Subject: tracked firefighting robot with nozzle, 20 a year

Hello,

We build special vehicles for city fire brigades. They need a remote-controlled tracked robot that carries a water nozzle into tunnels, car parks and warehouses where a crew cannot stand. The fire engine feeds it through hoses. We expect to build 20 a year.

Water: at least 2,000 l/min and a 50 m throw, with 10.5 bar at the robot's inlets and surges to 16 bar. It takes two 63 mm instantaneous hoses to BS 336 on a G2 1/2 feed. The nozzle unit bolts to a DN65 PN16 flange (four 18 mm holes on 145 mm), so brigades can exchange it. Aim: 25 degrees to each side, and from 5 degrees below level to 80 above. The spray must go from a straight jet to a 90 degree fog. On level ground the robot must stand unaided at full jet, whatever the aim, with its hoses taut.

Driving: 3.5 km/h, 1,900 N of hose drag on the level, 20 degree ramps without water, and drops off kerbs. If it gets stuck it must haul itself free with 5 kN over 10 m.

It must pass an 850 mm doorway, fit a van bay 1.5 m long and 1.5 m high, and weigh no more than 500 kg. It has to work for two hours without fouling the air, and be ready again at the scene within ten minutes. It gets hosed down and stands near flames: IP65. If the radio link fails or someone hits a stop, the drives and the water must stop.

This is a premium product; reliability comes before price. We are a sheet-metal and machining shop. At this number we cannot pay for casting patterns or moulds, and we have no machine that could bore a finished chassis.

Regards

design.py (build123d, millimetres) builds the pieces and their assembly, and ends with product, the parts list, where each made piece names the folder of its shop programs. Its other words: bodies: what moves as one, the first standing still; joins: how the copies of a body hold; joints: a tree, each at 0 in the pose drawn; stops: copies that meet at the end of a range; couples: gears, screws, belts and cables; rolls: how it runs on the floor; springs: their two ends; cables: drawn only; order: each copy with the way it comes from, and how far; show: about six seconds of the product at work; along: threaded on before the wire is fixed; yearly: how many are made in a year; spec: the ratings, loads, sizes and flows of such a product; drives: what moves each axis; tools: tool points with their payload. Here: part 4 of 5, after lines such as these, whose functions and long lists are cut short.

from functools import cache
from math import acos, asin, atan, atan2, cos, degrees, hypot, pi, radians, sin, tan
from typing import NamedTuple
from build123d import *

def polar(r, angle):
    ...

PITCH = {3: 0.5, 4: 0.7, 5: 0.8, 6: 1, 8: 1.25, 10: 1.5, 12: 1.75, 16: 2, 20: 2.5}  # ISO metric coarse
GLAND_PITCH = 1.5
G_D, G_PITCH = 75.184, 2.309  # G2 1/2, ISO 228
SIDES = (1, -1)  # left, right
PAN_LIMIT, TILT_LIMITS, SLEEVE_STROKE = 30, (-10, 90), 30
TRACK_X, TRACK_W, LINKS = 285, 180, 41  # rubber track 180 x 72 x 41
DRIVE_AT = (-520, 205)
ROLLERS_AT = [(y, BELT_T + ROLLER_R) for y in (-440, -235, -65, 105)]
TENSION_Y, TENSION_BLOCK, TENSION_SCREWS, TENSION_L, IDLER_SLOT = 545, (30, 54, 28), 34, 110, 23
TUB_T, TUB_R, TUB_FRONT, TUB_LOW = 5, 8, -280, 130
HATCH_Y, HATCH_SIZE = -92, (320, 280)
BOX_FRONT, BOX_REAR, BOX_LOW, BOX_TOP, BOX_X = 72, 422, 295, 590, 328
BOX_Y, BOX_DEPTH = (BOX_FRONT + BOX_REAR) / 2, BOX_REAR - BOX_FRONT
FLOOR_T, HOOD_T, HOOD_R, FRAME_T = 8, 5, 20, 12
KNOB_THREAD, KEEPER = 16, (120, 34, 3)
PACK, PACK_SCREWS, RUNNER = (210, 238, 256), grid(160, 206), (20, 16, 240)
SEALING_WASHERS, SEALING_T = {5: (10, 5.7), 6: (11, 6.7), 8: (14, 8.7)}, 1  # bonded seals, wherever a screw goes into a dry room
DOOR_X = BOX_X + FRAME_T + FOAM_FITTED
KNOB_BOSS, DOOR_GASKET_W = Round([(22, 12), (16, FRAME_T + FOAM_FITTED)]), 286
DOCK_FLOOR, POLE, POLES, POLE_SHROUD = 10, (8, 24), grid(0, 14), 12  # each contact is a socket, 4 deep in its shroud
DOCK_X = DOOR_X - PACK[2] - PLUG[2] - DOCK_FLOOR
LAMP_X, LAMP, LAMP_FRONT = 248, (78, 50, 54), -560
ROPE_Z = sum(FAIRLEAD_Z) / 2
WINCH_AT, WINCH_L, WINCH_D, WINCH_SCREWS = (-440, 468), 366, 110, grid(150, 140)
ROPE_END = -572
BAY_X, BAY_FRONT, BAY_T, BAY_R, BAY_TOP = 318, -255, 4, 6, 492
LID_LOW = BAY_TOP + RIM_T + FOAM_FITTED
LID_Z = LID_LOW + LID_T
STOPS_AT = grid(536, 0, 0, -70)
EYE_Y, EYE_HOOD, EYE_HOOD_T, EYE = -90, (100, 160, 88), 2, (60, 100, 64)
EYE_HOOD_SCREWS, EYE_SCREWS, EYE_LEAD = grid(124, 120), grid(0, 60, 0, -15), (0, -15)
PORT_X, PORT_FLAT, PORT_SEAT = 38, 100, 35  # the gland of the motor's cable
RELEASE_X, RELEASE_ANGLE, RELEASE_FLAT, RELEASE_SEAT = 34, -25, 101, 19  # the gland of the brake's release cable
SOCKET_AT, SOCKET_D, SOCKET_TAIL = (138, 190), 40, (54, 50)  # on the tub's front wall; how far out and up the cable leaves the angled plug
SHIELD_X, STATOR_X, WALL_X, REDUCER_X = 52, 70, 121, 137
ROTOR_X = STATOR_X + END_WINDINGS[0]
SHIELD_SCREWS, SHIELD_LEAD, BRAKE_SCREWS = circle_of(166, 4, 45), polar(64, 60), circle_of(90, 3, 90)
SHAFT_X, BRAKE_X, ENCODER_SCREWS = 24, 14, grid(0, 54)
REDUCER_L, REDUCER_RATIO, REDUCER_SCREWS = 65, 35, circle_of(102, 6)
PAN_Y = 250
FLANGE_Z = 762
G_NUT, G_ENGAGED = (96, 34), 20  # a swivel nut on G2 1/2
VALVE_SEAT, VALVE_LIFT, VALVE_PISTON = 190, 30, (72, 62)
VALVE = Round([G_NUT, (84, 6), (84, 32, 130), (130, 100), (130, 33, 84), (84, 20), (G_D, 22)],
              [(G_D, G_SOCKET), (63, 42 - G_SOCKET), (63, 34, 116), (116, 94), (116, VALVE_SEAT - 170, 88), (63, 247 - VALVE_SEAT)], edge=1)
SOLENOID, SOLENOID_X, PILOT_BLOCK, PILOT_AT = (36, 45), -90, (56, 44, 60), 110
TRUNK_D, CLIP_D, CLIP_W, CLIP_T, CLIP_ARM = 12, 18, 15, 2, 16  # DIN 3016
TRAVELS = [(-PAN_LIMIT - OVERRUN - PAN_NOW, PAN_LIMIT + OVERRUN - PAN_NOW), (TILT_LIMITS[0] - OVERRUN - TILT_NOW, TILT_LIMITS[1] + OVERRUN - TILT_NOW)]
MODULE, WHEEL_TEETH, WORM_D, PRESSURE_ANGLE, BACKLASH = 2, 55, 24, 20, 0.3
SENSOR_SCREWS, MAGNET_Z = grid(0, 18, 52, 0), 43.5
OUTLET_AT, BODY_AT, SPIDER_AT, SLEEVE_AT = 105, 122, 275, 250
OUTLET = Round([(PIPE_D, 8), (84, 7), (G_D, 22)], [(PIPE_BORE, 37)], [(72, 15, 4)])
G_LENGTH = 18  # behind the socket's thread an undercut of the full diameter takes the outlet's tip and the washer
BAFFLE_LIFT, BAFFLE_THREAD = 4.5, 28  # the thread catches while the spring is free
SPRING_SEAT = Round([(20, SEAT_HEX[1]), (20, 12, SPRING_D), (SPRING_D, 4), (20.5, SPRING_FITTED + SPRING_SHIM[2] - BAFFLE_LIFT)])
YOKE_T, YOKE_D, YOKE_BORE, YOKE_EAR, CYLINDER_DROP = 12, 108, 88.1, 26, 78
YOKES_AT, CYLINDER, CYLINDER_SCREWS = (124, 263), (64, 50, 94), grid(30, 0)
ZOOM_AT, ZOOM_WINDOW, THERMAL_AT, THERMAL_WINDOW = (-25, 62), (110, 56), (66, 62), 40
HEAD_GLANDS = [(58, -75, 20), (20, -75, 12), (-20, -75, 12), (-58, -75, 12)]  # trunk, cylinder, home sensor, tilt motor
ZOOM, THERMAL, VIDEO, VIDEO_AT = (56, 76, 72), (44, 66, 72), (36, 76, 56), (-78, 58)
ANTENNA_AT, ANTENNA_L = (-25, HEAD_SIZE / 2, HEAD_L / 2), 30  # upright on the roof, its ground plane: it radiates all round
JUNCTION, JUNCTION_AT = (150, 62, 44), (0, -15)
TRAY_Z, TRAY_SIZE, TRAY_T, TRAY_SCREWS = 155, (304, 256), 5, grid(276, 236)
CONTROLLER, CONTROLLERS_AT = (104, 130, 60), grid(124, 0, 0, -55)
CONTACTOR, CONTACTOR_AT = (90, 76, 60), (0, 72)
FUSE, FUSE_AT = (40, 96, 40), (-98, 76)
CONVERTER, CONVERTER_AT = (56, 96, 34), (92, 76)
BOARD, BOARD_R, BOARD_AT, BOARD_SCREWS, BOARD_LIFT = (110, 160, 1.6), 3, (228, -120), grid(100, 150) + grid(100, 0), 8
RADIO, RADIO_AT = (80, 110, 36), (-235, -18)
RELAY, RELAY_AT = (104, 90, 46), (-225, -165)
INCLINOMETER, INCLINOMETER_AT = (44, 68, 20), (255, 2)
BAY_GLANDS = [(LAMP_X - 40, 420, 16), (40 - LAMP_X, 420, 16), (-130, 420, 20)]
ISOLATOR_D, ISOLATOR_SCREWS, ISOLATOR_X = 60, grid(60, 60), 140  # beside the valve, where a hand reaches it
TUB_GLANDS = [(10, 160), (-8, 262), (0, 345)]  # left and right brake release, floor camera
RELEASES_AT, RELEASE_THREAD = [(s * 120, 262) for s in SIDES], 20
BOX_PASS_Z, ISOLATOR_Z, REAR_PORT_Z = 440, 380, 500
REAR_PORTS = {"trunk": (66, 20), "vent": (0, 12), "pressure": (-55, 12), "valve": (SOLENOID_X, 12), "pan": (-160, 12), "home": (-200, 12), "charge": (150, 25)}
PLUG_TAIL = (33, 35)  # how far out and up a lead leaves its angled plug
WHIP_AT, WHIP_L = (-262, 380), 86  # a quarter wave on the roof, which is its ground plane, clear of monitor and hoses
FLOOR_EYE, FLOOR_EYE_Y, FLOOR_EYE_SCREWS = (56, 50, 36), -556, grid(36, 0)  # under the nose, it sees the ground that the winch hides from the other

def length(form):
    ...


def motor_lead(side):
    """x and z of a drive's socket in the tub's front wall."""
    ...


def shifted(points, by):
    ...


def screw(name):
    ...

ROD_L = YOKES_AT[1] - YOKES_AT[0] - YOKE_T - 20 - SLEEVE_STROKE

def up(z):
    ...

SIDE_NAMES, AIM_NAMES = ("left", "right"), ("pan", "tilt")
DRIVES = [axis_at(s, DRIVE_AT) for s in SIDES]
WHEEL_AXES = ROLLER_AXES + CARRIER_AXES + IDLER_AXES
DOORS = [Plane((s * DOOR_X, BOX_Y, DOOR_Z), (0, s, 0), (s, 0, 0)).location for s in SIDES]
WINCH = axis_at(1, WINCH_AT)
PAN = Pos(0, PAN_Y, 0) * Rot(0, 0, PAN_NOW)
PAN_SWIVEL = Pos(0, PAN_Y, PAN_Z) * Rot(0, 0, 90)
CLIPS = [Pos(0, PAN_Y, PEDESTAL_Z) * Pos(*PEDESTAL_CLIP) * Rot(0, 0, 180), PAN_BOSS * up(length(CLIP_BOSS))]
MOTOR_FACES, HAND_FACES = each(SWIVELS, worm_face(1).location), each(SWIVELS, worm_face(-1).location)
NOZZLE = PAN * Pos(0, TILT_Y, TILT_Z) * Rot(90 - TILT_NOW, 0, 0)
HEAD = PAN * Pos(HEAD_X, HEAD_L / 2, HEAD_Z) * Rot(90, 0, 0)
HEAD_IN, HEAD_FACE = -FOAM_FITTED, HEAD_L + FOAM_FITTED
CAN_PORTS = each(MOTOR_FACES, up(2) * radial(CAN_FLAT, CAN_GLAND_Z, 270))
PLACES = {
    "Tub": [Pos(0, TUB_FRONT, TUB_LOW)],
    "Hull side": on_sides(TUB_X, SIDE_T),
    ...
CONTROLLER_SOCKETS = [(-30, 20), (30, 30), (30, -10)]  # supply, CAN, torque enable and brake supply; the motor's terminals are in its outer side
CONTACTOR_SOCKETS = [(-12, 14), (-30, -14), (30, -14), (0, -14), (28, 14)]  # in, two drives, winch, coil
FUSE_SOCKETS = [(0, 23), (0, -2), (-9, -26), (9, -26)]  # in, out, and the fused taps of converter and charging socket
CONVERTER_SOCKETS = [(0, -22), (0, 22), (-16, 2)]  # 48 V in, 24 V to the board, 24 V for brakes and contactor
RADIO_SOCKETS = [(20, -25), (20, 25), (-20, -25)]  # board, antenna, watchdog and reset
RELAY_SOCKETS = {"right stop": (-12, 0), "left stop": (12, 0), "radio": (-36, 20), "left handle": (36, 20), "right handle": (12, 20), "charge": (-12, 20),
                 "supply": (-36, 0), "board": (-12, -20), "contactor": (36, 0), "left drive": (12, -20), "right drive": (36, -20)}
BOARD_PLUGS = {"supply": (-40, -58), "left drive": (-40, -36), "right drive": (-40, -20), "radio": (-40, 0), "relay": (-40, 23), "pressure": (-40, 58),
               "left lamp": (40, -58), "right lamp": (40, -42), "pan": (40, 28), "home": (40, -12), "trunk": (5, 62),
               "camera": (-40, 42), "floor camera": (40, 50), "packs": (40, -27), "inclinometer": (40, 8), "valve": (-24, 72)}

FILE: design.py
# ---------------------------------------------------------------- the ways of the cables
def lead(d, *legs, finish="black rubber"):
    """A cable along straight legs with bends of a little over three diameters. A leg is (body, corners); between two bodies the cable hangs free."""
    points = []
    for body, corners in legs:
        corners = [Vector(p) for p in corners]
        ways = [(b - a).normalized() for a, b in zip(corners, corners[1:])]
        run = [(corners[0], ways[0])]
        for p, before, after in zip(corners[1:], ways, ways[1:]):
            half_angle = radians(before.get_angle(after)) / 2
            r, inward = BEND * d, (after - before).normalized()
            run += [(p - before * r * tan(half_angle), before), (p + inward * (r / cos(half_angle) - r), (before + after).normalized()),
                    (p + after * r * tan(half_angle), after)]
        points += [[body, [round(v, 2) for v in p], [round(v, 4) for v in along]] for p, along in run + [(corners[-1], ways[-1])]]
    return {"d": d, "finish": finish, "through": points}


def fixed(d, *corners, **more):
    return lead(d, ("frame", corners), **more)


def seen_from(place, *points):
    return [tuple((place * Pos(*p)).position) for p in points]


def socket(name, size, at, copy=0):
    return seen_from(PLACES[name][copy], (*at, size[2] + 8))[0]


def plug(name):
    return seen_from(PLACES["Control board"][0], (*BOARD_PLUGS[name], BOARD[2]))[0]


def relay(name):
    return socket("Safety relay", RELAY, RELAY_SOCKETS[name])


def to_isolator(x, y, dz):
    """Behind the left pack to a terminal in the isolator's side."""
    return [(x, y, ISOLATOR_Z + dz), (ISOLATOR_X - (ISOLATOR_D ** 2 / 4 - dz ** 2) ** 0.5, y, ISOLATOR_Z + dz)]


def through_clip(k, before, after):
    return seen_from(CLIPS[k], (CLIP_ARM, -before, CLIP_D / 2), (CLIP_ARM, after, CLIP_D / 2))


def rise(point, z):
    return [point, (*point[:2], z)]


def drop(point, z):
    return rise(point, z)[::-1]


def arch(d, a, b, z, *by, **more):
    return fixed(d, *rise(a, z), *((*p, z) for p in by), *drop(b, z), **more)


def twin(d, a, b, z):
    """Plus and minus as single cores, side by side in an arch."""
    across = (Vector(b) - Vector(a)).cross(Vector(0, 0, 1)).normalized() * (d + 0.5) / 2
    return [arch(d, tuple(Vector(a) + across * s), tuple(Vector(b) + across * s), z, **core) for s, core in zip(SIDES, CORES)]


def into_box(x, dz, y=30):
    """Through the grommet between the bay and the battery box."""
    return [(x, y, BOX_PASS_Z + dz), (x, BOX_FRONT + 50, BOX_PASS_Z + dz)]


def to_rear_port(name, x=0, z=REAR_PORT_Z):
    """Between the packs to the rear wall, and behind them to a port in it."""
    port = REAR_PORTS[name][0]
    behind = [(x, BOX_REAR - 48, z), (port, BOX_REAR - 48, REAR_PORT_Z)] if abs(port) > DOOR_X - PACK[2] else [(port, BOX_REAR - 70, REAR_PORT_Z)]
    return [*behind, (port, BOX_REAR - 12, REAR_PORT_Z)]


def from_plug(name, z):
    return rise((REAR_PORTS[name][0], BOX_REAR + PLUG_TAIL[0], REAR_PORT_Z + PLUG_TAIL[1]), z)


def into_head(k):
    """From behind the head through a gland to the terminal block."""
    x, y, _ = HEAD_GLANDS[k]
    return seen_from(HEAD, (x, y, -78), (x, y, 30), (x, JUNCTION_AT[1] - JUNCTION[1] / 2 + 12, 30))


def from_can(k, out):
    return seen_from(CAN_PORTS[k], (0, 0, -18.5), (0, 0, out))


def from_sensor(k, out):
    return seen_from(PLACES["Home sensor"][k], (SENSOR_SCREWS[0][0] + 11, 0, 3.5), (out, 0, 3.5))


BEND, POWER, CORES = 3.2, {"finish": "orange rubber"}, ({"finish": "red rubber"}, {"finish": "black rubber"})
MAIN_IN, RIGHT_OUT, LEFT_OUT, WINCH_OUT, COIL = (socket("Contactor", CONTACTOR, at) for at in CONTACTOR_SOCKETS)
FUSE_IN, FUSE_OUT, FUSE_TAP, CHARGE_TAP = (socket("Main fuse", FUSE, at) for at in FUSE_SOCKETS)
CONVERTER_IN, CONVERTER_OUT, BRAKE_SUPPLY = (socket("Converter", CONVERTER, at) for at in CONVERTER_SOCKETS)
RADIO_BUS, RADIO_AERIAL, RADIO_STOP = (socket("Radio", RADIO, at) for at in RADIO_SOCKETS)
ISOLATOR_Y, STOP_Z = BOX_REAR - HOOD_T - 40, LID_LOW - 30
SENSOR_END = seen_from(PLACES["Pressure sensor"][0], (0, 0, 58), (0, 0, 80))
SOLENOID_TOP, = seen_from(PLACES["Valve body"][0], (SOLENOID_X, 0, PILOT_AT - SOLENOID[1]))


def side_cables(k):
    s, name = SIDES[k], SIDE_NAMES[k]
    supply, bus, enable = (socket("Motor controller", CONTROLLER, at, 1 - k) for at in CONTROLLER_SOCKETS)
    (x, z), (gland_x, gland_z), (handle_x, handle_z) = motor_lead(s), TUB_GLANDS[k], RELEASES_AT[k]
    inside, lamp_x, lamp_z = PORT_FLAT - 10, *BAY_GLANDS[k][:2]
    loop_y, loop_z, side = TUB_FRONT - SOCKET_TAIL[0], 312, CONTROLLERS_AT[1][0] + CONTROLLER[0] / 2
    release = lambda r: seen_from(DRIVES[k], (*polar(r, RELEASE_ANGLE), RELEASE_X))[0]
    return [
        *(fixed(8, (s * DOCK_X, BOX_Y, ISOLATOR_Z + dz), (s * 14, BOX_Y, ISOLATOR_Z + dz), *to_isolator(s * 14, ISOLATOR_Y + 14 * k, dz), **core)
          for (_, dz), core in zip(POLES, CORES)),
        fixed(4, (s * DOCK_X, BOX_Y + 11, ISOLATOR_Z), (s * 24, BOX_Y + 11, ISOLATOR_Z), *to_isolator(s * 24, ISOLATOR_Y + 14 * k, 0)),
        *twin(8, (LEFT_OUT, RIGHT_OUT)[k], supply, 256),
        arch(5, plug(f"{name} drive"), bus, 425 + 8 * k),
        arch(6, relay(f"{name} drive"), enable, 466 - 7 * k),
        fixed(4, *rise(relay(f"{name} handle"), 461), (handle_x, 30, 461), (handle_x, 30, handle_z + 6), (handle_x, BOX_REAR - 10, handle_z + 6)),
        # Three phases and the signals from the controller to its socket; the motor's own cable has a loop, so that its plug can be drawn
        *(fixed(d, (x, TUB_FRONT + 18, z + dz), (x, HATCH_Y - 80, z + dz), (s * side, HATCH_Y - 80, z + dz), **POWER) for d, dz in ((5, -9), (5, -3), (5, 3), (6, 10))),
        fixed(16, (s * PORT_X, DRIVE_AT[0] + inside, DRIVE_AT[1]), (s * PORT_X, loop_y, DRIVE_AT[1]), (s * (PORT_X - 6), loop_y, loop_z), (x, loop_y, loop_z),
              (x, loop_y, z + SOCKET_TAIL[1])),
        # In the barrel that cable's three 6 mm2 cores and the stator's sensor lead run on through the end shield
        *(fixed(d, *seen_from(DRIVES[k], (inside, dy, PORT_X + dz), (74, dy, PORT_X + dz), (*at, PORT_X + dz), (*at, STATOR_X)))
          for (d, dy, dz), at in zip(((4.5, 3, -5), (4.5, 3, 0), (4.5, 3, 5), (3, -2, 0)), shifted([polar(5.5, 126), (0, 0), polar(5.5, 306), polar(5.5, 216)], SHIELD_LEAD))),
        fixed(4, *seen_from(DRIVES[k], (inside, -3, PORT_X + 5), (51, -3, PORT_X + 5))),
        fixed(4, *seen_from(DRIVES[k], (inside, -4, PORT_X - 4), (66, -4, PORT_X - 4), (66, -4, 7), (19.6, -4, 7))),
        fixed(5, release(68), release(134), (gland_x, TUB_FRONT - 76, gland_z), (gland_x, TUB_FRONT + 28, gland_z), (gland_x, TUB_FRONT + 48, TRAY_Z - 10),
              (handle_x, 250, TRAY_Z - 10), (handle_x, BOX_REAR - 50, handle_z), (handle_x, BOX_REAR - 10, handle_z), finish="grey plastic"),
        fixed(6, *rise(plug(f"{name} lamp"), lamp_z + 52 * k), (lamp_x, BAY_FRONT + 40, lamp_z), (lamp_x, BAY_FRONT - 60, lamp_z),
              (s * LAMP_X, LAMP_FRONT + 110, lamp_z), (s * LAMP_X, LAMP_FRONT + LAMP[1], lamp_z))]


CABLES = [
    *side_cables(0), *side_cables(1),
    *(fixed(11, *to_isolator(x, ISOLATOR_Y + 7 - x, -20)[::-1], (x, BOX_Y + 50, ISOLATOR_Z - 20), (x, BOX_Y + 50, 274), *drop((FUSE_IN[0] + x, *FUSE_IN[1:]), 274), **core)
      for x, core in zip((6, -6), CORES)),
    *twin(11, FUSE_OUT, MAIN_IN, 268),
    arch(7, FUSE_TAP, CONVERTER_IN, 300, (0, -75), **POWER),
    fixed(10, *rise(WINCH_OUT, 405), (BAY_GLANDS[2][0], BAY_FRONT + 50, BAY_GLANDS[2][1]), (BAY_GLANDS[2][0], WINCH_AT[0] + 40, BAY_GLANDS[2][1]), **POWER),
    arch(7, CONVERTER_OUT, plug("supply"), 453, (140, -170)),
    arch(5, plug("radio"), RADIO_BUS, 445),
    arch(5, plug("inclinometer"), socket("Inclinometer", INCLINOMETER, (0, 0)), 432, (296, -84)),
    fixed(6, *rise(BRAKE_SUPPLY, 330), *rise((-120, -165, 330), 489), *drop(relay("supply"), 489)),
    arch(5, plug("relay"), relay("board"), 482, (0, -190)),
    arch(5, relay("contactor"), COIL, 454.5),
    arch(5, RADIO_STOP, relay("radio"), 455),
    # The lid's three leads have a loop, so that it lifts far enough to pull their plugs
    fixed(5, (STOPS_AT[1][0] - 15, STOPS_AT[1][1], STOP_Z), (200, STOPS_AT[1][1], STOP_Z), (60, -205, STOP_Z), (-60, -160, STOP_Z), *drop(relay("left stop"), STOP_Z)),
    fixed(5, (STOPS_AT[0][0] + 15, STOPS_AT[0][1], STOP_Z + 8), (-90, STOPS_AT[0][1], STOP_Z + 8), (-90, -130, STOP_Z + 8), *drop(relay("right stop"), STOP_Z + 8)),
    fixed(5, *rise((0, EYE_Y + EYE_LEAD[1], LID_Z + 3), 466), (0, -5, 466), (110, -5, 466), *drop(plug("camera"), 466)),
    fixed(5, (0, FLOOR_EYE_Y + FLOOR_EYE[1] / 2, TUB_GLANDS[2][1]), (0, TUB_FRONT + 70, TUB_GLANDS[2][1]), (60, TUB_FRONT + 90, 450), *drop(plug("floor camera"), 450)),
    fixed(5, *rise(RADIO_AERIAL, 458), *into_box(-4, 14, 40), (-4, WHIP_AT[1], 545), *drop((*WHIP_AT, BOX_TOP - 8), 545)),
    fixed(4, *rise(plug("packs"), 420), into_box(10, -11, 0)[0], (10, BOX_Y + 60, BOX_PASS_Z - 11), *to_isolator(10, ISOLATOR_Y, 22)),
    fixed(8, *rise(CHARGE_TAP, 286), (0, BOX_Y - 55, 286), (0, BOX_Y - 55, 412), *to_rear_port("charge", 0, 460), **POWER),
    fixed(4, *rise(relay("charge"), 452), *into_box(-2, 5, 15), *((x, y, z + 8) for x, y, z in to_rear_port("charge", 0, 465))),
    fixed(5, *rise(plug("valve"), 436), *into_box(-2, -4, 5), *to_rear_port("valve", -34, 486)[:2], *drop(SOLENOID_TOP, REAR_PORT_Z)),
    fixed(5, *rise(plug("pressure"), 426), *into_box(0, -14, 20), *to_rear_port("pressure")[:1], (REAR_PORTS["pressure"][0], BOX_REAR + 45, REAR_PORT_Z),
          (SENSOR_END[1][0], BOX_REAR + 65, SENSOR_END[1][2]), *SENSOR_END[::-1]),
    fixed(6, *rise(plug("pan"), 442), *into_box(-12, 2, -25), *to_rear_port("pan", -24, 510)),
    fixed(4, *rise(plug("home"), 432), *into_box(-9, -9, -36), *to_rear_port("home", -14, 530)),
    fixed(10, *rise(plug("trunk"), 444), *into_box(10, 4, 10), (20, BOX_Y, REAR_PORT_Z), *to_rear_port("trunk")),
    # The monitor's three leads end in plugs, so that it lifts off with them. Every lead on monitor and feed is a silicone cable in a
    # silicone-coated glass sleeve, and is drawn at the sleeve's diameter
    fixed(7, *from_plug("pan", 690), (-130, PAN_Y + 100, 730), *from_can(0, 70)[::-1]),
    fixed(5, *from_plug("home", 730), (-60, PAN_Y + 130, 770), (0, PAN_Y + 110, 810), *from_sensor(0, 102)[::-1]),
    lead(TRUNK_D, ("frame", [*from_plug("trunk", 620), *through_clip(0, 55, 60), (70, PAN_Y - 105, FLANGE_Z - 12), (12, PAN_Y - 132, FLANGE_Z + 22)]),
         ("pan", [*through_clip(1, 12, 40), *seen_from(PAN, (-88, 125, 1010)), *into_head(0)])),
    lead(6, ("tilt", seen_from(NOZZLE, (-CYLINDER[0] / 2, -CYLINDER_DROP, 160), (-66, -CYLINDER_DROP, 160), (-90, -52, 40), (-95, -50, 0))),
         ("pan", [*seen_from(PAN, (-110, -85, 872), (-112, -60, 890), (-126, 120, 1000)), *into_head(1)])),
    lead(5, ("pan", [*from_sensor(1, 84), *seen_from(PAN, (-145, -50, 995), (-166, 120, 1000)), *into_head(2)])),
    lead(7, ("pan", [*from_can(1, 55), *seen_from(PAN, (-262, -120, 1008), (-250, -45, 960), (-204, 120, 1000)), *into_head(3)])),
    *(lead(4, ("pan", seen_from(HEAD, (x, JUNCTION_AT[1] + JUNCTION[1] / 2 - 12, 30), (x, y - size[1] / 2 + 12, 30))))
      for size, (x, y) in ((ZOOM, ZOOM_AT), (THERMAL, THERMAL_AT), (VIDEO, shifted([VIDEO_AT], (10, 0))[0]))),
    lead(2, ("pan", seen_from(PLACES["Stub antenna"][0], (0, 0, -8), (0, 0, -16))
             + seen_from(HEAD, (VIDEO_AT[0], ANTENNA_AT[1] - 16, VIDEO[2] + 20), *drop((*VIDEO_AT, HEAD_IN + VIDEO[2]), VIDEO[2] + 20)))),
    fixed(6, (0, WINCH_AT[0], WINCH_AT[1] - 45), (0, ROPE_END + 12, ROPE_Z), finish="grey plastic"),
]

# ---------------------------------------------------------------- the list of pieces
ALU, SHEET_ALU, SHAFT_STEEL = "aluminium 6061-T6", "aluminium 5052-H32", "alloy steel 42CrMo4"
STAINLESS, WET_STEEL, EPDM, FOAM = "stainless steel 304", "stainless steel 316", "rubber EPDM", "foam"
BLACK, BLUE_BLACK, ANODISED, BRIGHT = "#15181f paint", "#1b2638 paint", "#1c2a44 anodised aluminium", "polished aluminium"
POLISHED = "chrome"
MOTOR = "frameless brushless motor 150 x 50, 48 V 1.25 kW, 3600 rpm, 3.3 N m, 10 N m peak, with Hall sensors and winding sensor"
BRAKE = "spring-applied brake 24 V 25 W, 8 N m, with a release-check contact and a hand release for a Bowden cable"
REDUCER = "two-stage planetary reducer 35:1, 118 x 65, 400 N m"
GEARMOTOR = "DC motor 24 V 45 W with 27:1 planetary gearhead, 36 mm, 110 rpm, 2.5 N m, with encoder"
ACTUATOR = "electric cylinder actuator 24 V 15 W, 400 N, 30 stroke, self-locking, with end switches and potentiometer"
WHEEL_BEARING, SWIVEL_BEARING = "ball bearing 6206-2RS 30 x 62 x 16", "ball bearing 16014 C3 70 x 110 x 13"
ISOLATOR = "battery isolator switch 48 V 250 A, two poles for each of two packs and a pilot contact, IP67, with flange gasket"
DOCK_NAME = "two-pole blind-mate battery connector 48 V 120 A, finger-proof, with four pilot contacts that mate last, floats 3 mm each way"
WINCH_NAME = "winch with motor 48 V 600 W, planetary gear, brake, radio-switched reversing relay and 12 m of rope, 6 kN"
VALVE_NAME = ("in-line pilot-operated pressure-reducing valve PN16, Kv 150, set to 9 bar, with a 24 V 8 W solenoid, shut without current, "
              "and an outlet drain; 2.5 inch BSP male and swivel nut")


def thread(outside, d, start, end, pitch=None):
    return {"male": outside, "d": d, "pitch": pitch or PITCH[d], "from": list(start), "to": list(end)}


def male(d, long, pitch):
    return thread(True, d, (0, 0, 0), (0, 0, -long), pitch)


def female(d, start, end, pitch=None):
    return thread(False, d, start, end, pitch)


def made(folder, material, finish, threads=None):
    return {"folder": folder, "material": material, "finish": finish, **({"threads": threads} if threads else {})}


def bought(name, finish, grams, threads=None, **more):
    return {"bought": name, "finish": finish, "grams": grams, **({"threads": threads} if threads else {}), **more}


def stainless(name):
    return {"bought": name, "finish": "stainless steel", "material": STAINLESS}


def seal(size, material="rubber NBR"):
    return {"bought": f"ORING {size}", "material": material}


def bonded_seal(size):
    outer, bore = SEALING_WASHERS[size]
    return bought(f"bonded washer {bore} x {outer} x {SEALING_T}, stainless with an NBR lip", "stainless steel", 0.6)


def cable_gland(size, grams):
    return bought(f"cable gland M{size} x 1.5, IP68", "nickel", grams, [male(size, 8, GLAND_PITCH)])


PIECES = {
    "Tub": made("tub", SHEET_ALU, BLACK),
    "Hull side": made("hull_side", ALU, BLACK),
    "Tow bar": made("tow_bar", ALU, BLACK),
    "Inlet bar": made("inlet_bar", ALU, BLACK),
    "Tray boss": made("tray_boss", ALU, BLACK),
    "Box floor": made("box_floor", ALU, BLACK),
    "Battery runner": made("battery_runner", ALU, BLACK),
    "Battery guide": made("battery_guide", ALU, BLACK),
    "Box hood": made("box_hood", SHEET_ALU, BLACK),
    "Roof bar": made("roof_bar", ALU, BLACK),
    "Battery rail": made("battery_rail", ALU, BLACK),
    "Dock plate": made("dock_plate", ALU, BLACK),
    "Box frame": made("box_frame", ALU, BLACK),
    "Knob boss": made("knob_boss", ALU, BLACK, [female(8, (0, 0, length(KNOB_BOSS)), (0, 0, length(KNOB_BOSS) - KNOB_THREAD))]),
    "Deck": made("deck", ALU, BLACK),
    "Coaming": made("coaming", SHEET_ALU, BLACK),
    "Hatch rim": made("hatch_rim", ALU, BLACK),
    "Motor housing": made("motor_housing", ALU, ANODISED),
    "Centre ring": made("centre_ring", ALU, ANODISED),
    "Ring seal": seal("175x3"),
    "Ring screw": stainless("ISO7380 M5x20"),
    "Stator": bought(MOTOR, "copper", 3300),
    "Rotor": bought(MOTOR, "steel", 1700),
    "Rotor shaft": made("rotor_shaft", SHAFT_STEEL, "steel"),
    "Rotor key": bought("parallel key DIN 6885 A 6 x 6 x 14", "steel", 4),
    "Rotor bearing inner": {"bought": "BEARING 6004"},
    "Rotor bearing outer": {"bought": "BEARING 6004"},
    "End shield": made("end_shield", ALU, "aluminium"),
    "Shield screw": stainless("ISO4762 M6x20"),
    "Brake": bought(BRAKE, "dark grey paint", 1200, [female(3, (x, y, 0), (x, y, 9)) for x, y in ENCODER_SCREWS]),
    "Brake hub": bought(BRAKE, "steel", 200),
    "Brake ring": bought("circlip DIN 471 19 x 1.2", "stainless steel", 1.2, material="stainless spring steel 301"),
    "Brake screw": stainless("ISO4762 M5x45"),
    "Magnet holder": made("magnet_holder", "brass C360", "brass"),
    "Encoder magnet": {"bought": "MAGNET 6x3"},
    "Encoder": bought("on-axis magnetic encoder 5 V, 12 bit, differential, proof against stray fields", "black plastic", 25),
    "Encoder screw": stainless("ISO4762 M3x10"),
    "Motor socket": bought("M40 hybrid motor socket with keyed angled plug, 3 x 100 A and 18 signals, IP67", "nickel", 520, [male(SOCKET_D, 18, GLAND_PITCH)]),
    "Socket nut": bought("gland lock nut M40 x 1.5", "nickel", 28, [female(SOCKET_D, (0, 0, 0), (0, 0, 6), GLAND_PITCH)]),
    "Release gland": cable_gland(12, 13),
    "Release handle": bought("sealed Bowden cable with a twist-lock T-handle and two positive-opening NC contacts, M20 x 1.5", "red plastic", 240,
                             [male(RELEASE_THREAD, 10, GLAND_PITCH)]),
    "Barrel shim": made("barrel_shim", SHEET_ALU, ANODISED),
    "Reducer case": bought(REDUCER, "blackened steel", 3000),
    "Reducer sun": bought(REDUCER, "steel", 150),
    "Reducer carrier": bought(REDUCER, "steel", 1450),
    "Reducer screw": {"bought": "ISO4762 M6x60 12.9", "finish": "blackened steel", "material": SHAFT_STEEL},  # tightened to 14 N m
    "Bell": made("bell", ALU, ANODISED),
    "Bell seal": seal("127x2"),
    "Bell screw": stainless("ISO4762 M8x45"),
    "Output shaft": made("output_shaft", SHAFT_STEEL, "steel"),
    "Output key": bought("parallel key DIN 6885 A 10 x 8 x 36", "steel", 21),
    "Output bearing inner": bought("ball bearing 6207-2RS 35 x 72 x 17", "steel", 90),
    "Output bearing outer": bought("ball bearing 6207-2RS 35 x 72 x 17", "steel", 200),
    "Output spacer": made("output_spacer", "steel C45", "steel"),
    "Shaft seal": bought("double-lip shaft seal 50 x 72 x 8", "black rubber", 20, material="rubber NBR"),
    "Seal race": made("seal_race", WET_STEEL, "stainless steel"),
    "Race seal": seal("35x2"),
    "Hub": made("hub", SHAFT_STEEL, "zinc steel"),
    "Sprocket": made("sprocket", "structural steel S355", "zinc steel"),
    "Sprocket screw": stainless("ISO4762 M10x25"),
    "Hub cap": made("hub_cap", STAINLESS, "stainless steel"),
    "Hub screw": stainless("ISO4762 M12x30"),
    "Track frame": made("track_frame", ALU, BLACK),
    "Axle": made("axle", SHAFT_STEEL, "zinc steel"),
    "Idler axle": made("idler_axle", SHAFT_STEEL, "zinc steel"),
    "Axle washer": made("axle_washer", "structural steel S355", "zinc steel"),
    "Axle nut": {"bought": "ISO7040 M20", "finish": "zinc steel"},
    "Roller": made("roller", "steel C45", "zinc steel"),
    "Idler": made("idler", "steel C45", BLUE_BLACK),
    "Wheel bearing inner": bought(WHEEL_BEARING, "steel", 65),
    "Wheel bearing outer": bought(WHEEL_BEARING, "steel", 135),
    "Axle cap": made("axle_cap", STAINLESS, "stainless steel"),
    "Axle screw": stainless("ISO7380 M10x25"),
    "Axle spacer": made("axle_spacer", ALU, ANODISED),
    "Spacer washer": stainless("ISO7089 M10"),
    "Spacer screw": stainless("ISO7380 M10x50"),
    "Tension block": made("tension_block", STAINLESS, "stainless steel"),
    "Block screw": stainless("ISO7380 M8x40"),
    "Tension screw": stainless(f"ISO4017 M12x{TENSION_L}"),
    "Tension nut": stainless("ISO4035 M12"),
    "Belt": bought("rubber track belt 180 x 72 x 41, flame-retardant, steel cords and core bars", "#858c88 rubber", 23700, material="rubber CR"),
    "Skirt post": made("skirt_post", ALU, BLACK),
    "Carrier post": made("carrier_post", ALU, BLACK),
    "Skirt": made("skirt", ALU, ANODISED),
    "Skirt screw": stainless("ISO7380 M10x30"),
    "Hub cover": made("hub_cover", SHEET_ALU, ANODISED),
    "Idler cover": made("idler_cover", SHEET_ALU, ANODISED),
    "Cover screw": stainless("ISO7380 M6x12"),
    "Tray": made("tray", SHEET_ALU, "aluminium"),
    "Tray screw": stainless("ISO4762 M6x16"),
    "Motor controller": bought("brushless motor controller 48 V, 40 A, 100 A peak, CAN, encoder input, two-channel safe torque off, "
                               "overvoltage cut-out and a brake output with a supply input of its own", "dark grey paint", 900),
    "Contactor": bought("two-pole contactor 48 V 200 A with precharge and fused outputs (100, 100 and 20 A), 24 V coil and mirror contact", "black plastic", 750),
    "Main fuse": bought("fuse block 80 V, 200 A main fuse, 15 A and 40 A taps", "black plastic", 220),
    "Converter": bought("DC converter 48 V to 24 V 15 A, 360 W, with two fused outputs", "aluminium", 320),
    "Tray unit screw": stainless("ISO4762 M4x8"),
    "Control board": made("control_board", "FR4", "green plastic"),
    "Board spacer": bought("spacer 3.2 x 6 x 8", "nickel", 1.3, material="brass C360"),
    "Board screw": stainless("ISO4762 M3x16"),
    "Radio": bought("radio modem 24 V 5 W, 868 MHz, CAN, watchdog contact", "grey paint", 350),
    "Safety relay": bought("two-channel safety relay 24 V 4 W, six force-guided 6 A contacts, with terminals for six stop inputs and a feedback loop", "yellow plastic", 480),
    "Inclinometer": bought("two-axis inclination sensor with gyro, 24 V 1 W, CAN", "black plastic", 90),
    "Bay unit screw": stainless("ISO4762 M4x8"),
    "Power gland": cable_gland(25, 55),
    "Tub gland": cable_gland(12, 13),
    "Lamp gland": cable_gland(16, 22),
    "Trunk gland": cable_gland(20, 35),
    "Lead gland": cable_gland(12, 13),
    "Box grommet": bought("grommet for a 50 hole", "black rubber", 8, material="rubber EPDM"),
    "Isolator": bought(ISOLATOR, "black plastic", 300),
    "Isolator washer": bonded_seal(5),
    "Isolator screw": stainless("ISO7380 M5x12"),
    "Isolator knob": bought(ISOLATOR, "red plastic", 40),

    "Vent": bought("membrane vent M12, IP67", "black plastic", 4, [male(12, 8, GLAND_PITCH)]),
    "Whip antenna": bought("bulkhead antenna 868 MHz", "black plastic", 45, [male(12, 8, GLAND_PITCH)]),
    "Trunk socket": bought("feed-through socket M20 with keyed plugs on both sides, 16 ways, 4 A, IP67", "nickel", 130, [male(20, 12, GLAND_PITCH)]),
    "Lead socket": bought("feed-through socket M12 with keyed plugs on both sides, 6 ways, 4 A, IP67", "nickel", 40, [male(12, 12, GLAND_PITCH)]),
    "Charge socket": bought("charging socket M25, 58 V 30 A, finger-proof, with two contacts that only its screwed-on cap closes, IP67", "black plastic", 110,
                            [male(25, 12, GLAND_PITCH)]),
    "Winch": bought(WINCH_NAME, ANODISED, 9500),
    "Winch drum": bought(WINCH_NAME, "grey plastic", 2500),
    "Rope eye": bought("swaged eye terminal for 6 mm rope", "stainless steel", 35),
    "Winch screw": stainless("ISO4762 M10x20"),
    "Lamp": bought("LED work lamp 24 V 18 W, IP67", "black paint", 380),
    "Lamp lens": bought("LED work lamp 24 V 18 W, IP67", "#3c4654 glass", 16, material="PC"),
    "Lamp screw": stainless("ISO4762 M5x16"),
    "Fairlead post": made("fairlead_post", STAINLESS, "stainless steel"),
    "Fairlead roller": made("fairlead_roller", STAINLESS, "stainless steel"),
    "Upper roller": made("upper_roller", STAINLESS, "blackened steel"),
    "Fairlead screw": stainless("ISO7380 M8x70"),
    "Nose cover": made("nose_cover", SHEET_ALU, BLUE_BLACK),
    "Clinch nut": {"bought": "CLINCH M6"},
    "Cheek": made("cheek", ALU, BLACK),
    "Cheek screw": stainless("ISO7380 M6x20"),
    "Hatch gasket": made("hatch_gasket", FOAM, "black rubber"),
    "Lid stop": stainless("ISO7089 M6"),
    "Hatch lid": made("hatch_lid", SHEET_ALU, BLACK),
    "Lid washer": bonded_seal(6),
    "Lid screw": stainless("ISO7380 M6x16"),
    "Rail": made("rail", "aluminium 6061-T4", "light grey paint"),
    "Rail collar": made("rail_collar", ALU, "light grey paint"),
    "Rail washer": bonded_seal(8),
    "Rail screw": stainless("ISO4762 M8x20"),
    "Stop button": bought("emergency stop mushroom head 22 mm, IP67", "red plastic", 45, [male(22, 18, 1)]),
    "Stop contacts": bought("stop switch block with ring nut, two NC contacts, 24 V 3 A", "black plastic", 35, [female(22, (0, 0, 0), (0, 0, 14), 1)]),
    "Driving camera": bought("driving camera 720p 24 V 3 W, IP67", "black paint", 450, [female(5, (x, y, 0), (x, y, 11)) for x, y in EYE_SCREWS]),
    "Camera washer": bonded_seal(5),
    "Camera screw": stainless("ISO4762 M5x16"),
    "Eye hood": made("eye_hood", SHEET_ALU, BLACK),
    "Hood washer": bonded_seal(5),
    "Hood screw": stainless("ISO4762 M5x16"),
    "Hood nut": stainless("ISO7040 M5"),
    "Floor camera": bought("wide-angle camera 720p 24 V 2 W, IP67", "black paint", 160, [female(5, (x, y, 0), (x, y, -10)) for x, y in FLOOR_EYE_SCREWS]),
    "Floor screw": stainless("ISO7380 M5x20"),
    "Battery dock": bought(DOCK_NAME, "black plastic", 95),
    "Dock contact": bought(DOCK_NAME, "copper", 8, material="copper"),
    "Dock screw": stainless("ISO7380 M5x12"),
    "Battery": bought("LiFePO4 battery pack 48 V 50 Ah for parallel use, with 100 A fuse, BMS protection, output switch with precharge, CAN and thermistor",
                      "dark grey paint", 26000, [female(6, (x, y, 0), (x, y, -13)) for x, y in PACK_SCREWS]),
    "Door": made("door", ALU, BLACK),
    "Door gasket": made("door_gasket", FOAM, "black rubber"),
    "Pack washer": bonded_seal(6),
    "Pack screw": stainless("ISO7380 M6x20"),
    "Keeper": made("keeper", STAINLESS, "stainless steel"),
    "Knob": made("knob", STAINLESS, "stainless steel", [thread(True, 8, (0, 0, 0), (0, 0, KNOB_THREAD))]),
    "Pack catch": bought("sealed indexing plunger M16 x 1.5 with a long 10 mm pin and a rest position", "stainless steel", 120, [male(16, 24, GLAND_PITCH)]),
    "Base plate": made("base_plate", STAINLESS, BLACK),
    "Base screw": stainless("ISO7380 M8x25"),
    "Pedestal": made("pedestal", STAINLESS, BLUE_BLACK),
    "Saddle": made("saddle", STAINLESS, BLACK),
    "Stand flange": made("stand_flange", WET_STEEL, BLACK),
    "Feed elbow": bought("butt-weld elbow DIN 2605 type 2, 76.1 x 3", "stainless steel", 530, material=WET_STEEL),
    "Feed pipe": made("feed_pipe", WET_STEEL, BLACK),
    "Inlet socket": made("inlet_socket", WET_STEEL, BLACK),
    "Valve body": bought(VALVE_NAME, BLACK, 3900, [female(G_D, (0, 0, 0), (0, 0, G_ENGAGED), G_PITCH),
                                                   thread(True, G_D, (0, 0, length(VALVE) - G_ENGAGED), (0, 0, length(VALVE)), G_PITCH)], material=ALU),
    "Valve piston": bought(VALVE_NAME, "stainless steel", 500, material=WET_STEEL),
    "Hose coupling": bought("collecting head with two 63 mm instantaneous male inlets BS 336, clappers and mounting ears, on a 2.5 inch BSP swivel nut", "aluminium", 3200,
                            [female(G_D, (0, 0, 0), (0, 0, G_ENGAGED), G_PITCH)], material=ALU),
    "Coupling screw": stainless("ISO4762 M10x35"),
    "Trunk clip": bought("P-clip DIN 3016 12 x 15, stainless with a silicone liner", "blackened steel", 9, material=STAINLESS),
    "Clip screw": stainless("ISO7380 M5x8"),
    "Pressure sensor": bought("pressure sensor 0 to 16 bar, 24 V, 4 to 20 mA, M12 x 1.5", "stainless steel", 80, [male(12, 10, GLAND_PITCH)], material=WET_STEEL),
    "Flange gasket": made("flange_gasket", EPDM, "black rubber"),
    "Flange stud": stainless("ROD M16x70"),
    "Flange nut": stainless("ISO4032 M16"),
    "Monitor flange": made("monitor_flange", WET_STEEL, POLISHED),
    "Swivel body": made("swivel_body", WET_STEEL, POLISHED),
    "Gear case": made("gear_case", WET_STEEL, POLISHED),
    "Swivel cover": made("swivel_cover", WET_STEEL, POLISHED),
    "Swivel screw": stainless("ISO4762 M5x60"),
    "Swivel tail": made("swivel_tail", WET_STEEL, POLISHED),
    "Water seal": seal("63x3", EPDM),
    "Case seal": seal("115x2"),
    "Dirt seal": seal("75x2"),
    "Retaining ring": bought("circlip DIN 471 70 x 2.5", "stainless steel", 22, material="stainless spring steel 301"),
    "Swivel bearing inner": bought(SWIVEL_BEARING, "steel", 160),
    "Swivel bearing outer": bought(SWIVEL_BEARING, "steel", 280),
    "Worm wheel": made("worm_wheel", "phosphor bronze", "bronze"),
    "Wheel key": bought("parallel key DIN 6885-3 A 8 x 5 x 22", "stainless steel", 6),
    "Home magnet": {"bought": "MAGNET 4x2"},
    "Home sensor": bought("Hall sensor 24 V, IP67", "black plastic", 8),
    "Sensor screw": stainless("ISO4762 M3x12"),
    "Stop pin": stainless("ISO2338 10x16"),
    "Pan lug": made("pan_lug", WET_STEEL, POLISHED),
    "Tilt lug": made("tilt_lug", WET_STEEL, POLISHED),
    "Worm": made("worm", "stainless steel 420", "stainless steel"),
    "Worm bearing inner": {"bought": "BEARING 6002"},
    "Worm bearing outer": {"bought": "BEARING 6002"},  # with two rubber seals, 2RS
    "Motor flange": made("motor_flange", WET_STEEL, POLISHED),
    "Gearmotor": bought(GEARMOTOR, "steel", 620),
    "Gearmotor shaft": bought(GEARMOTOR, "steel", 15),
    "Gearmotor screw": stainless("ISO4762 M4x30"),
    "Can seal": seal("65x2"),
    "Motor can": made("motor_can", ALU, BRIGHT),
    "Can screw": stainless("ISO7380 M4x8"),
    "Worm cap": made("worm_cap", WET_STEEL, POLISHED),
    "Worm seal": bought("double-lip shaft seal 12 x 22 x 5", "black rubber", 2, material="rubber NBR"),
    "Worm cap screw": stainless("ISO7380 M4x12"),
    "Hand wheel": made("hand_wheel", ALU, BRIGHT),
    "Hand knob": made("hand_knob", ALU, BRIGHT),
    "Hand set screw": stainless("ISO4026 M6x10"),
    "Loop pipe": made("loop_pipe", WET_STEEL, POLISHED),
    "Clip boss": made("clip_boss", WET_STEEL, POLISHED),
    "Nozzle elbow": made("nozzle_elbow", WET_STEEL, POLISHED),
    "Outlet": made("outlet", WET_STEEL, POLISHED, [thread(True, G_D, (0, 0, length(OUTLET) - 18), (0, 0, length(OUTLET)), G_PITCH)]),
    "Hose washer": made("hose_washer", EPDM, "black rubber"),
    "Nozzle body": made("nozzle_body", ALU, "aluminium", [female(G_D, (0, 0, 0), (0, 0, G_LENGTH), G_PITCH)]),
    "Sleeve seal": seal("74x3", EPDM),
    "Guide band": bought("guide tape 5.6 x 1.5, cut to length", "white plastic", 4.5, material="PTFE", flexible=True),
    "Sleeve": made("sleeve", ALU, "aluminium"),
    "Spider": made("spider", ALU, "aluminium"),
    "Spider ring": bought("circlip DIN 472 68 x 2.5", "stainless steel", 16, material="stainless spring steel 301"),
    "Baffle": made("baffle", WET_STEEL, POLISHED, [thread(True, 10, (0, 0, 0), (0, 0, BAFFLE_THREAD - 3))]),
    "Baffle spring": made("baffle_spring", STAINLESS, "stainless steel"),
    "Preload shim": bought("shim washer DIN 988 22 x 32 x 2", "stainless steel", 7, material=STAINLESS),
    "Spring seat": made("spring_seat", WET_STEEL, "stainless steel", [female(10, (0, 0, length(SPRING_SEAT)), (0, 0, length(SPRING_SEAT) - BAFFLE_THREAD - 2))]),
    "Yoke": made("yoke", ALU, "aluminium"),
    "Yoke set screw": stainless("ISO4026 M6x10"),
    "Cylinder": bought(ACTUATOR, "#6b7468 paint", 620, [female(6, (x, y, 0), (x, y, 12)) for x, y in CYLINDER_SCREWS]),
    "Cylinder rod": bought(ACTUATOR, "stainless steel", 90, [female(6, (0, 0, ROD_L), (0, 0, ROD_L - 12))]),
    "Cylinder screw": stainless("ISO4762 M6x20"),
    "Head foot": made("head_foot", WET_STEEL, POLISHED),
    "Head case": made("head_case", "aluminium 6063-T6", BRIGHT),
    "Foot washer": bonded_seal(6),
    "Foot screw": stainless("ISO4762 M6x12"),
    "Head gasket": made("head_gasket", FOAM, "black rubber"),
    "Head post": made("head_post", ALU, BRIGHT),
    "Head back": made("head_back", SHEET_ALU, BRIGHT),
    "Head face": made("head_face", SHEET_ALU, BRIGHT),
    "Back washer": bonded_seal(6),
    "Back screw": stainless("ISO7380 M6x25"),
    "Face washer": bonded_seal(6),
    "Face screw": stainless("ISO7380 M6x16"),
    "Zoom camera": bought("zoom camera block 36x, 12 V 5 W, serial control", "black paint", 260),
    "Thermal camera": bought("thermal camera core 384 x 288, 12 V 2 W", "black paint", 150),
    "Video unit": bought("video transmitter 5.8 GHz 24 V 8 W with a four-way switch, RS-485, camera control and a 12 V output", "dark grey paint", 190),
    "Terminal block": bought("terminal block, 24 ways, spring clamps, 10 A", "grey plastic", 160),
    "Head unit screw": stainless("ISO4762 M4x8"),
    "Zoom window": bought("toughened glass window 122 x 68 x 4", "#5a9fd4 glass", 80, material="glass"),
    "Thermal window": bought("germanium window 50 x 3", "#39424e glass", 31, material="glass"),
    "Stub antenna": bought("bulkhead stub antenna 5.8 GHz with a face seal, IP67", "white plastic", 12, [male(10, 8, 1)]),
}


def copies(name, piece):
    return [place * piece for place in PLACES[name]]


def standard(name):
    return screw(PIECES[name]["bought"])


# ---------------------------------------------------------------- bodies, joints and joins
def named(name, share=0, shares=1):
    """The copies of a piece, or one of so many equal shares of them."""
    count = len(PLACES[name]) // shares
    return [f"{name}-{share * count + k + 1}" for k in range(count)]


def half(k, *names):
    """What belongs to the left (0) or right (1) drive, or to the pan (0) or tilt (1) swivel."""
    return [copy for name in names for copy in named(name, k, 2)]


def every(*names):
    return [copy for name in names for copy in named(name)]


def place_of(copy):
    name, _, number = copy.rpartition("-")
    return PLACES[name][int(number) - 1]


def spot(place, x=0, y=0, z=0):
    return [round(v, 4) for v in (place * Pos(x, y, z)).position]


def way(place, x=0, y=0, z=1):
    return [round(v, 6) for v in (place * Pos(x, y, z)).position - place.position]


def joined(how, first, second):
    """Each copy of the first piece to the copy of the second that its share belongs to."""
    a, b = named(first), named(second)
    count = max(len(a), len(b))
    return [[a[k * len(a) // count], b[k * len(b) // count], how] for k in range(count)]


def hinge(name, on, place, axis, **more):
    return {"name": name, "type": "hinge", "on": on, "moves": name, "at": spot(place), "axis": axis, **more}


ACROSS = [1, 0, 0]
WHEELS = named("Roller") + named("Idler")
WHEEL_NAMES = [*(f"{side} roller {k + 1}" for side in SIDE_NAMES for k in range(len(ROLLERS_AT))),
               *(f"{side} {wheel}" for wheel in ("carrier", "idler") for side in SIDE_NAMES)]
TAIL_PARTS = ("Swivel tail", "Water seal", "Dirt seal", "Retaining ring", "Swivel bearing inner", "Worm wheel", "Wheel key", "Home magnet")
CASE_PARTS = ("Swivel body", "Gear case", "Swivel cover", "Case seal", "Swivel screw", "Swivel bearing outer", "Home sensor", "Sensor screw", "Stop pin",
              "Worm bearing outer", "Motor flange", "Gearmotor", "Gearmotor screw", "Can seal", "Motor can", "Can screw", "Worm cap", "Worm seal", "Worm cap screw")
HEAD_PARTS = ("Head foot", "Head case", "Foot washer", "Foot screw", "Head gasket", "Head post", "Head back", "Head face", "Back washer", "Back screw",
              "Face washer", "Face screw", "Zoom camera", "Thermal camera", "Video unit", "Terminal block", "Head unit screw", "Zoom window", "Thermal window", "Stub antenna")
HEAD_GLAND_COPIES, CAN_GLANDS, LID_GLAND = ["Trunk gland-2", *named("Lead gland")[1:4]], named("Lead gland")[4:6], named("Lead gland")[6]
REAR_GLANDS = [named("Lead gland")[k] for k in (0, -1)]
HAND_COPIES = ["Hand wheel-1", "Hand knob-1"]

BODIES = {
    "frame": ["Tub-1"],
    **{f"{side} track": half(k, "Reducer carrier", "Output shaft", "Output key", "Output bearing inner", "Output spacer", "Seal race", "Race seal", "Hub",
                             "Sprocket", "Sprocket screw", "Hub cap", "Hub screw") for k, side in enumerate(SIDE_NAMES)},
    **{f"{side} rotor": half(k, "Rotor", "Rotor shaft", "Rotor key", "Rotor bearing inner", "Brake hub", "Brake ring", "Magnet holder", "Encoder magnet", "Reducer sun")
       for k, side in enumerate(SIDE_NAMES)},
    **{name: [WHEELS[k], *named("Wheel bearing outer", k, len(WHEELS))] for k, name in enumerate(WHEEL_NAMES)},
    "winch": ["Winch drum-1"],
    "isolator": ["Isolator knob-1"],
    "valve": ["Valve piston-1"],
    "pan": half(0, *TAIL_PARTS) + half(1, *CASE_PARTS) + every("Loop pipe", "Clip boss", "Pan lug", *HEAD_PARTS) + HEAD_GLAND_COPIES + CAN_GLANDS[1:]
    + half(1, "Trunk clip", "Clip screw"),
    "tilt": half(1, *TAIL_PARTS) + every("Nozzle elbow", "Tilt lug", "Outlet", "Nozzle body", "Sleeve seal", "Guide band", "Spider", "Spider ring", "Baffle spring", "Cylinder")
    + half(0, "Yoke", "Yoke set screw") + ["Hose washer-1"] + named("Cylinder screw")[:2],
    **{f"{aim} worm": half(k, "Worm", "Worm bearing inner", "Gearmotor shaft", "Hand set screw") + [HAND_COPIES[k]] for k, aim in enumerate(AIM_NAMES)},
    "sleeve": ["Sleeve-1", "Cylinder rod-1", "Cylinder screw-3"] + half(1, "Yoke", "Yoke set screw"),
    "baffle": ["Baffle-1", "Spring seat-1", "Preload shim-1"],
}

JOINTS = [
    *(hinge(f"{side} track", "frame", DRIVES[k] * up(TRACK_X), ACROSS) for k, side in enumerate(SIDE_NAMES)),
    *(hinge(f"{side} rotor", "frame", DRIVES[k] * up(ROTOR_X), ACROSS) for k, side in enumerate(SIDE_NAMES)),
    *(hinge(name, "frame", place * up(TRACK_X), ACROSS) for name, place in zip(WHEEL_NAMES, WHEEL_AXES)),
    hinge("winch", "frame", WINCH, ACROSS),
    hinge("isolator", "frame", PLACES["Isolator"][0], [0, 1, 0], range=[0, 90], holds_by=["Isolator-1", "Isolator knob-1"]),
    hinge("pan", "frame", PAN_SWIVEL, [0, 0, 1], range=list(TRAVELS[0])),
    hinge("tilt", "pan", NOZZLE, way(NOZZLE, -1, 0, 0), range=list(TRAVELS[1])),
    hinge("pan worm", "frame", MOTOR_FACES[0], way(MOTOR_FACES[0])),
    hinge("tilt worm", "pan", MOTOR_FACES[1], way(MOTOR_FACES[1])),
    {"name": "sleeve", "type": "slide", "on": "tilt", "moves": "sleeve", "at": spot(NOZZLE, z=SLEEVE_AT), "axis": way(NOZZLE), "range": [-SLEEVE_STROKE, 0]},
    {"name": "baffle", "type": "slide", "on": "tilt", "moves": "baffle", "at": spot(NOZZLE, z=SPIDER_AT), "axis": way(NOZZLE), "range": [0, BAFFLE_LIFT],
     "holds_by": "load"},
    {"name": "valve", "type": "slide", "on": "frame", "moves": "valve", "at": spot(PLACES["Valve piston"][0]), "axis": [0, 0, 1], "range": [0, VALVE_LIFT],
     "holds_by": "load"},
]

COUPLES = [
    *({"follows": f"{side} rotor", "drive": f"{side} track", "ratio": REDUCER_RATIO, "between": half(k, "Reducer sun", "Reducer carrier"), "unit": True}
      for k, side in enumerate(SIDE_NAMES)),
    *({"follows": name, "drive": f"{SIDE_NAMES[k]} track", "between": [wheel, f"Sprocket-{k + 1}"], "belt": f"Belt-{k + 1}"}
      for name, wheel in zip(WHEEL_NAMES, WHEELS) for k in [SIDE_NAMES.index(name.split()[0])]),
    {"follows": "pan worm", "drive": "pan", "ratio": -WHEEL_TEETH, "between": ["Worm-1", "Worm wheel-1"]},
    {"follows": "tilt worm", "drive": "tilt", "ratio": WHEEL_TEETH, "between": ["Worm-2", "Worm wheel-2"]},
]

# All welds are TIG: aluminium with 5356 filler and tight all round the hull's dry rooms, the waterway purged with argon
JOINS = [
    *joined("weld", "Hull side", "Tub"), *joined("weld", "Tray boss", "Tub"), *joined("weld", "Hull side", "Box floor"), *joined("weld", "Tub", "Box floor"),
    *joined("weld", "Battery runner", "Box floor"), *joined("weld", "Battery guide", "Box floor"), *joined("weld", "Battery rail", "Box hood"),
    *joined("weld", "Box hood", "Box floor"), *joined("weld", "Box frame", "Box hood"),
    *joined("weld", "Box frame", "Box floor"), *joined("weld", "Hull side", "Deck"), *joined("weld", "Tub", "Deck"), *joined("weld", "Deck", "Box hood"),
    *joined("weld", "Coaming", "Deck"), *joined("weld", "Coaming", "Box hood"), *joined("weld", "Hatch rim", "Coaming"), *joined("weld", "Hatch rim", "Box hood"),
    *joined("weld", "Skirt post", "Hull side"), *joined("weld", "Carrier post", "Hull side"),
    *joined("weld", "Rail collar", "Rail"), *joined("weld", "Tow bar", "Hull side"), *joined("weld", "Roof bar", "Box hood"),
    *joined("weld", "Dock plate", "Box floor"), *joined("weld", "Knob boss", "Box frame"), *joined("weld", "Head post", "Head case"),
    *joined("weld", "Stand flange", "Pedestal"), ["Feed elbow-1", "Stand flange-1", "weld"], *joined("weld", "Feed pipe", "Feed elbow"),
    ["Inlet socket-1", "Feed elbow-2", "weld"], *joined("weld", "Pedestal", "Base plate"), *joined("weld", "Saddle", "Base plate"),
    *joined("weld", "Saddle", "Feed pipe"), *joined("weld", "Inlet bar", "Hull side"), *joined("weld", "Clip boss", "Loop pipe"),
    ["Swivel body-1", "Monitor flange-1", "weld"], ["Swivel tail-1", "Loop pipe-1", "weld"], ["Swivel body-2", "Loop pipe-1", "weld"],
    ["Head foot-1", "Loop pipe-1", "weld"], ["Swivel tail-2", "Nozzle elbow-1", "weld"], ["Outlet-1", "Nozzle elbow-1", "weld"],
    ["Pan lug-1", "Swivel tail-1", "weld"], ["Tilt lug-1", "Swivel tail-2", "weld"],
    # Retaining compound in the motors, epoxy round the magnets, windscreen adhesive all round the windows
    *joined("glue", "Stator", "Motor housing"), *joined("glue", "Rotor", "Rotor shaft"), *joined("glue", "Magnet holder", "Rotor shaft"),
    *joined("glue", "Encoder magnet", "Magnet holder"),
    *joined("glue", "Home magnet", "Swivel tail"), *joined("glue", "Zoom window", "Head face"), *joined("glue", "Thermal window", "Head face"),
    *joined("press", "Rotor bearing inner", "Rotor shaft"), *joined("press", "Output bearing inner", "Output shaft"),
    *joined("press", "Output bearing outer", "Bell"), *joined("press", "Shaft seal", "Bell"), *joined("press", "Worm bearing inner", "Worm"),
    *joined("press", "Swivel bearing inner", "Swivel tail"), *joined("press", "Worm seal", "Worm cap"), *joined("press", "Clinch nut", "Nose cover"),
    *joined("press", "Stop pin", "Swivel cover"),
    *joined("snap", "Retaining ring", "Swivel tail"), *joined("snap", "Spider ring", "Nozzle body"),
    *joined("snap", "Brake ring", "Rotor shaft"),  # circlips, set with pliers
    *([ring, wheel, "press"] for k, wheel in enumerate(WHEELS) for ring in named("Wheel bearing outer", k, len(WHEELS))),
]


# ---------------------------------------------------------------- order of assembly
# Weldments are coated or polished before anything is fitted to them. Every screw and stud without a lock nut, and the spring seat, gets medium
# thread locker; the gear cases are packed with grease, and their two end faces get flange sealant. None of these is drawn or listed
def put(what, direction=None, travel=None):
    names = [what] if isinstance(what, str) else list(what)
    return [{"put": names, **({"from": list(direction), "travel": travel} if direction else {})}]


def fit(what, travel, sense=1):
    """Each copy comes in along its own axis, or against it; those that look the same way share a step."""
    ways = {}
    for copy in [what] if isinstance(what, str) else what:
        ways.setdefault(tuple(way(place_of(copy), z=sense)), []).append(copy)
    return [step for direction, names in ways.items() for step in put(names, direction, travel)]


def screwed(name, travel):
    """Screws, each through its sealing washer."""
    return [*fit(named(f"{name} washer"), travel), *fit(named(f"{name} screw"), travel)]


def led(names, *moves):
    return [{"put": names, "path": [list(move) for move in moves]}]


def toward(copy):
    """The signs of a copy's x and y, seen from the pan axis."""
    p = place_of(copy).position
    return 1 if p.X > 0 else -1, 1 if p.Y > PAN_Y else -1


def group(name, steps):
    return [{"group": name, "steps": steps}]


def rings(kind, number):
    return [f"{kind} bearing inner-{number}", f"{kind} bearing outer-{number}"]


ABOVE, BELOW, AHEAD, BEHIND = (0, 0, 1), (0, 0, -1), (0, -1, 0), (0, 1, 0)


def hull_steps():
    return [*put("Tub-1"), *fit(named("Tray boss"), 260), *put("Hull side-1", (1, 0, 0), 30), *put(every("Tow bar", "Inlet bar"), (-1, 0, 0), 30),
            *put("Hull side-2", (-1, 0, 0), 30), *fit(every("Skirt post", "Carrier post"), 20), *fit("Box floor-1", 100), *fit(named("Battery runner"), 100),
            *put(every("Dock plate", "Battery guide"), ABOVE, 100),
            *group("box hood", [*put("Box hood-1"), *fit(every("Roof bar", "Battery rail"), 300, -1)]), *put("@box hood", ABOVE, 320),
            *(step for k in (0, 1) for step in group(f"box frame {k + 1}", [*put(half(k, "Box frame")), *fit(half(k, "Knob boss"), 20, -1)])
              + put(f"@box frame {k + 1}", way(DOORS[k]), 30)),
            *fit("Deck-1", 250), *put("Coaming-1", ABOVE, 250), *fit("Hatch rim-1", 120)]


def tub_steps():
    """What the barrel would be in the way of."""
    nuts = [step for s, nut in zip(SIDES, named("Socket nut")) for step in led([nut], (0, 100, 0), (-s * 60, 0, 0), (0, 0, 360))]
    return [*fit(every("Motor socket", "Tub gland"), 25), *nuts, *put("Floor camera-1", BELOW, 20), *fit(named("Floor screw"), 25)]


def motor_steps(k):
    n, mine = k + 1, lambda *names: half(k, *names)
    out, inward = way(DRIVES[k]), way(DRIVES[k], z=-1)
    return [
        *group(f"rotor {n}", [*put(mine("Rotor shaft")), *put(mine("Rotor"), inward, 110), *put(rings("Rotor", 2 * n - 1), inward, 60),
                              *put(rings("Rotor", 2 * n), out, 50), *fit(mine("Rotor key"), 50), *put(mine("Magnet holder"), inward, 15),
                              *put(mine("Encoder magnet"), inward, 10)]),
        *group(f"motor {n}", [*put(mine("Motor housing")), *put(mine("Stator"), inward, 130), *put(f"@rotor {n}", inward, 170),
                              *put(mine("End shield"), inward, 75), *fit(mine("Shield screw"), 75), *put(mine("Brake hub"), inward, 60),
                              *put(mine("Brake ring"), inward, 60), *put(mine("Brake"), inward, 60),
                              *fit(mine("Brake screw"), 60), *fit(mine("Encoder"), 20), *fit(mine("Encoder screw"), 25), *fit(mine("Power gland", "Release gland"), 20)])]


def barrel_steps():
    return [*motor_steps(0), *motor_steps(1),
            *group("ring", [*put("Centre ring-1"), *put("Ring seal-1", (1, 0, 0), 10), *put("Ring seal-2", (-1, 0, 0), 10)]),
            *group("barrel", [*put("@motor 1"), *put("@ring", (-1, 0, 0), 30), *put("@motor 2", (-1, 0, 0), 30), *fit(named("Ring screw"), 25)]),
            *put("@barrel", AHEAD, 260), *put(named("Barrel shim"), AHEAD, 200)]


def output_steps(k):
    n, mine = k + 1, lambda *names: half(k, *names)
    out, inward = way(DRIVES[k]), way(DRIVES[k], z=-1)
    return [
        *put(mine("Reducer case", "Reducer sun", "Reducer carrier"), out, 70), *fit(mine("Reducer screw"), 85),
        *group(f"shaft {n}", [*put(mine("Output shaft")), *put(rings("Output", 2 * n - 1), out, 120), *put(mine("Output spacer"), out, 100),
                              *fit(mine("Output key")[0], 30)]),
        *group(f"bell {n}", [*put(mine("Bell")), *put(mine("Bell seal"), inward, 8), *put(f"@shaft {n}", inward, 160), *put(rings("Output", 2 * n), out, 80),
                             *put(mine("Shaft seal"), out, 60), *put(mine("Race seal"), out, 60), *put(mine("Seal race"), out, 60), *fit(mine("Output key")[1], 80)]),
        *put(f"@bell {n}", out, 50), *fit(mine("Bell screw"), 50),
        *group(f"sprocket {n}", [*put(mine("Hub")), *put(mine("Sprocket"), inward, 40), *fit(mine("Sprocket screw"), 35)])]
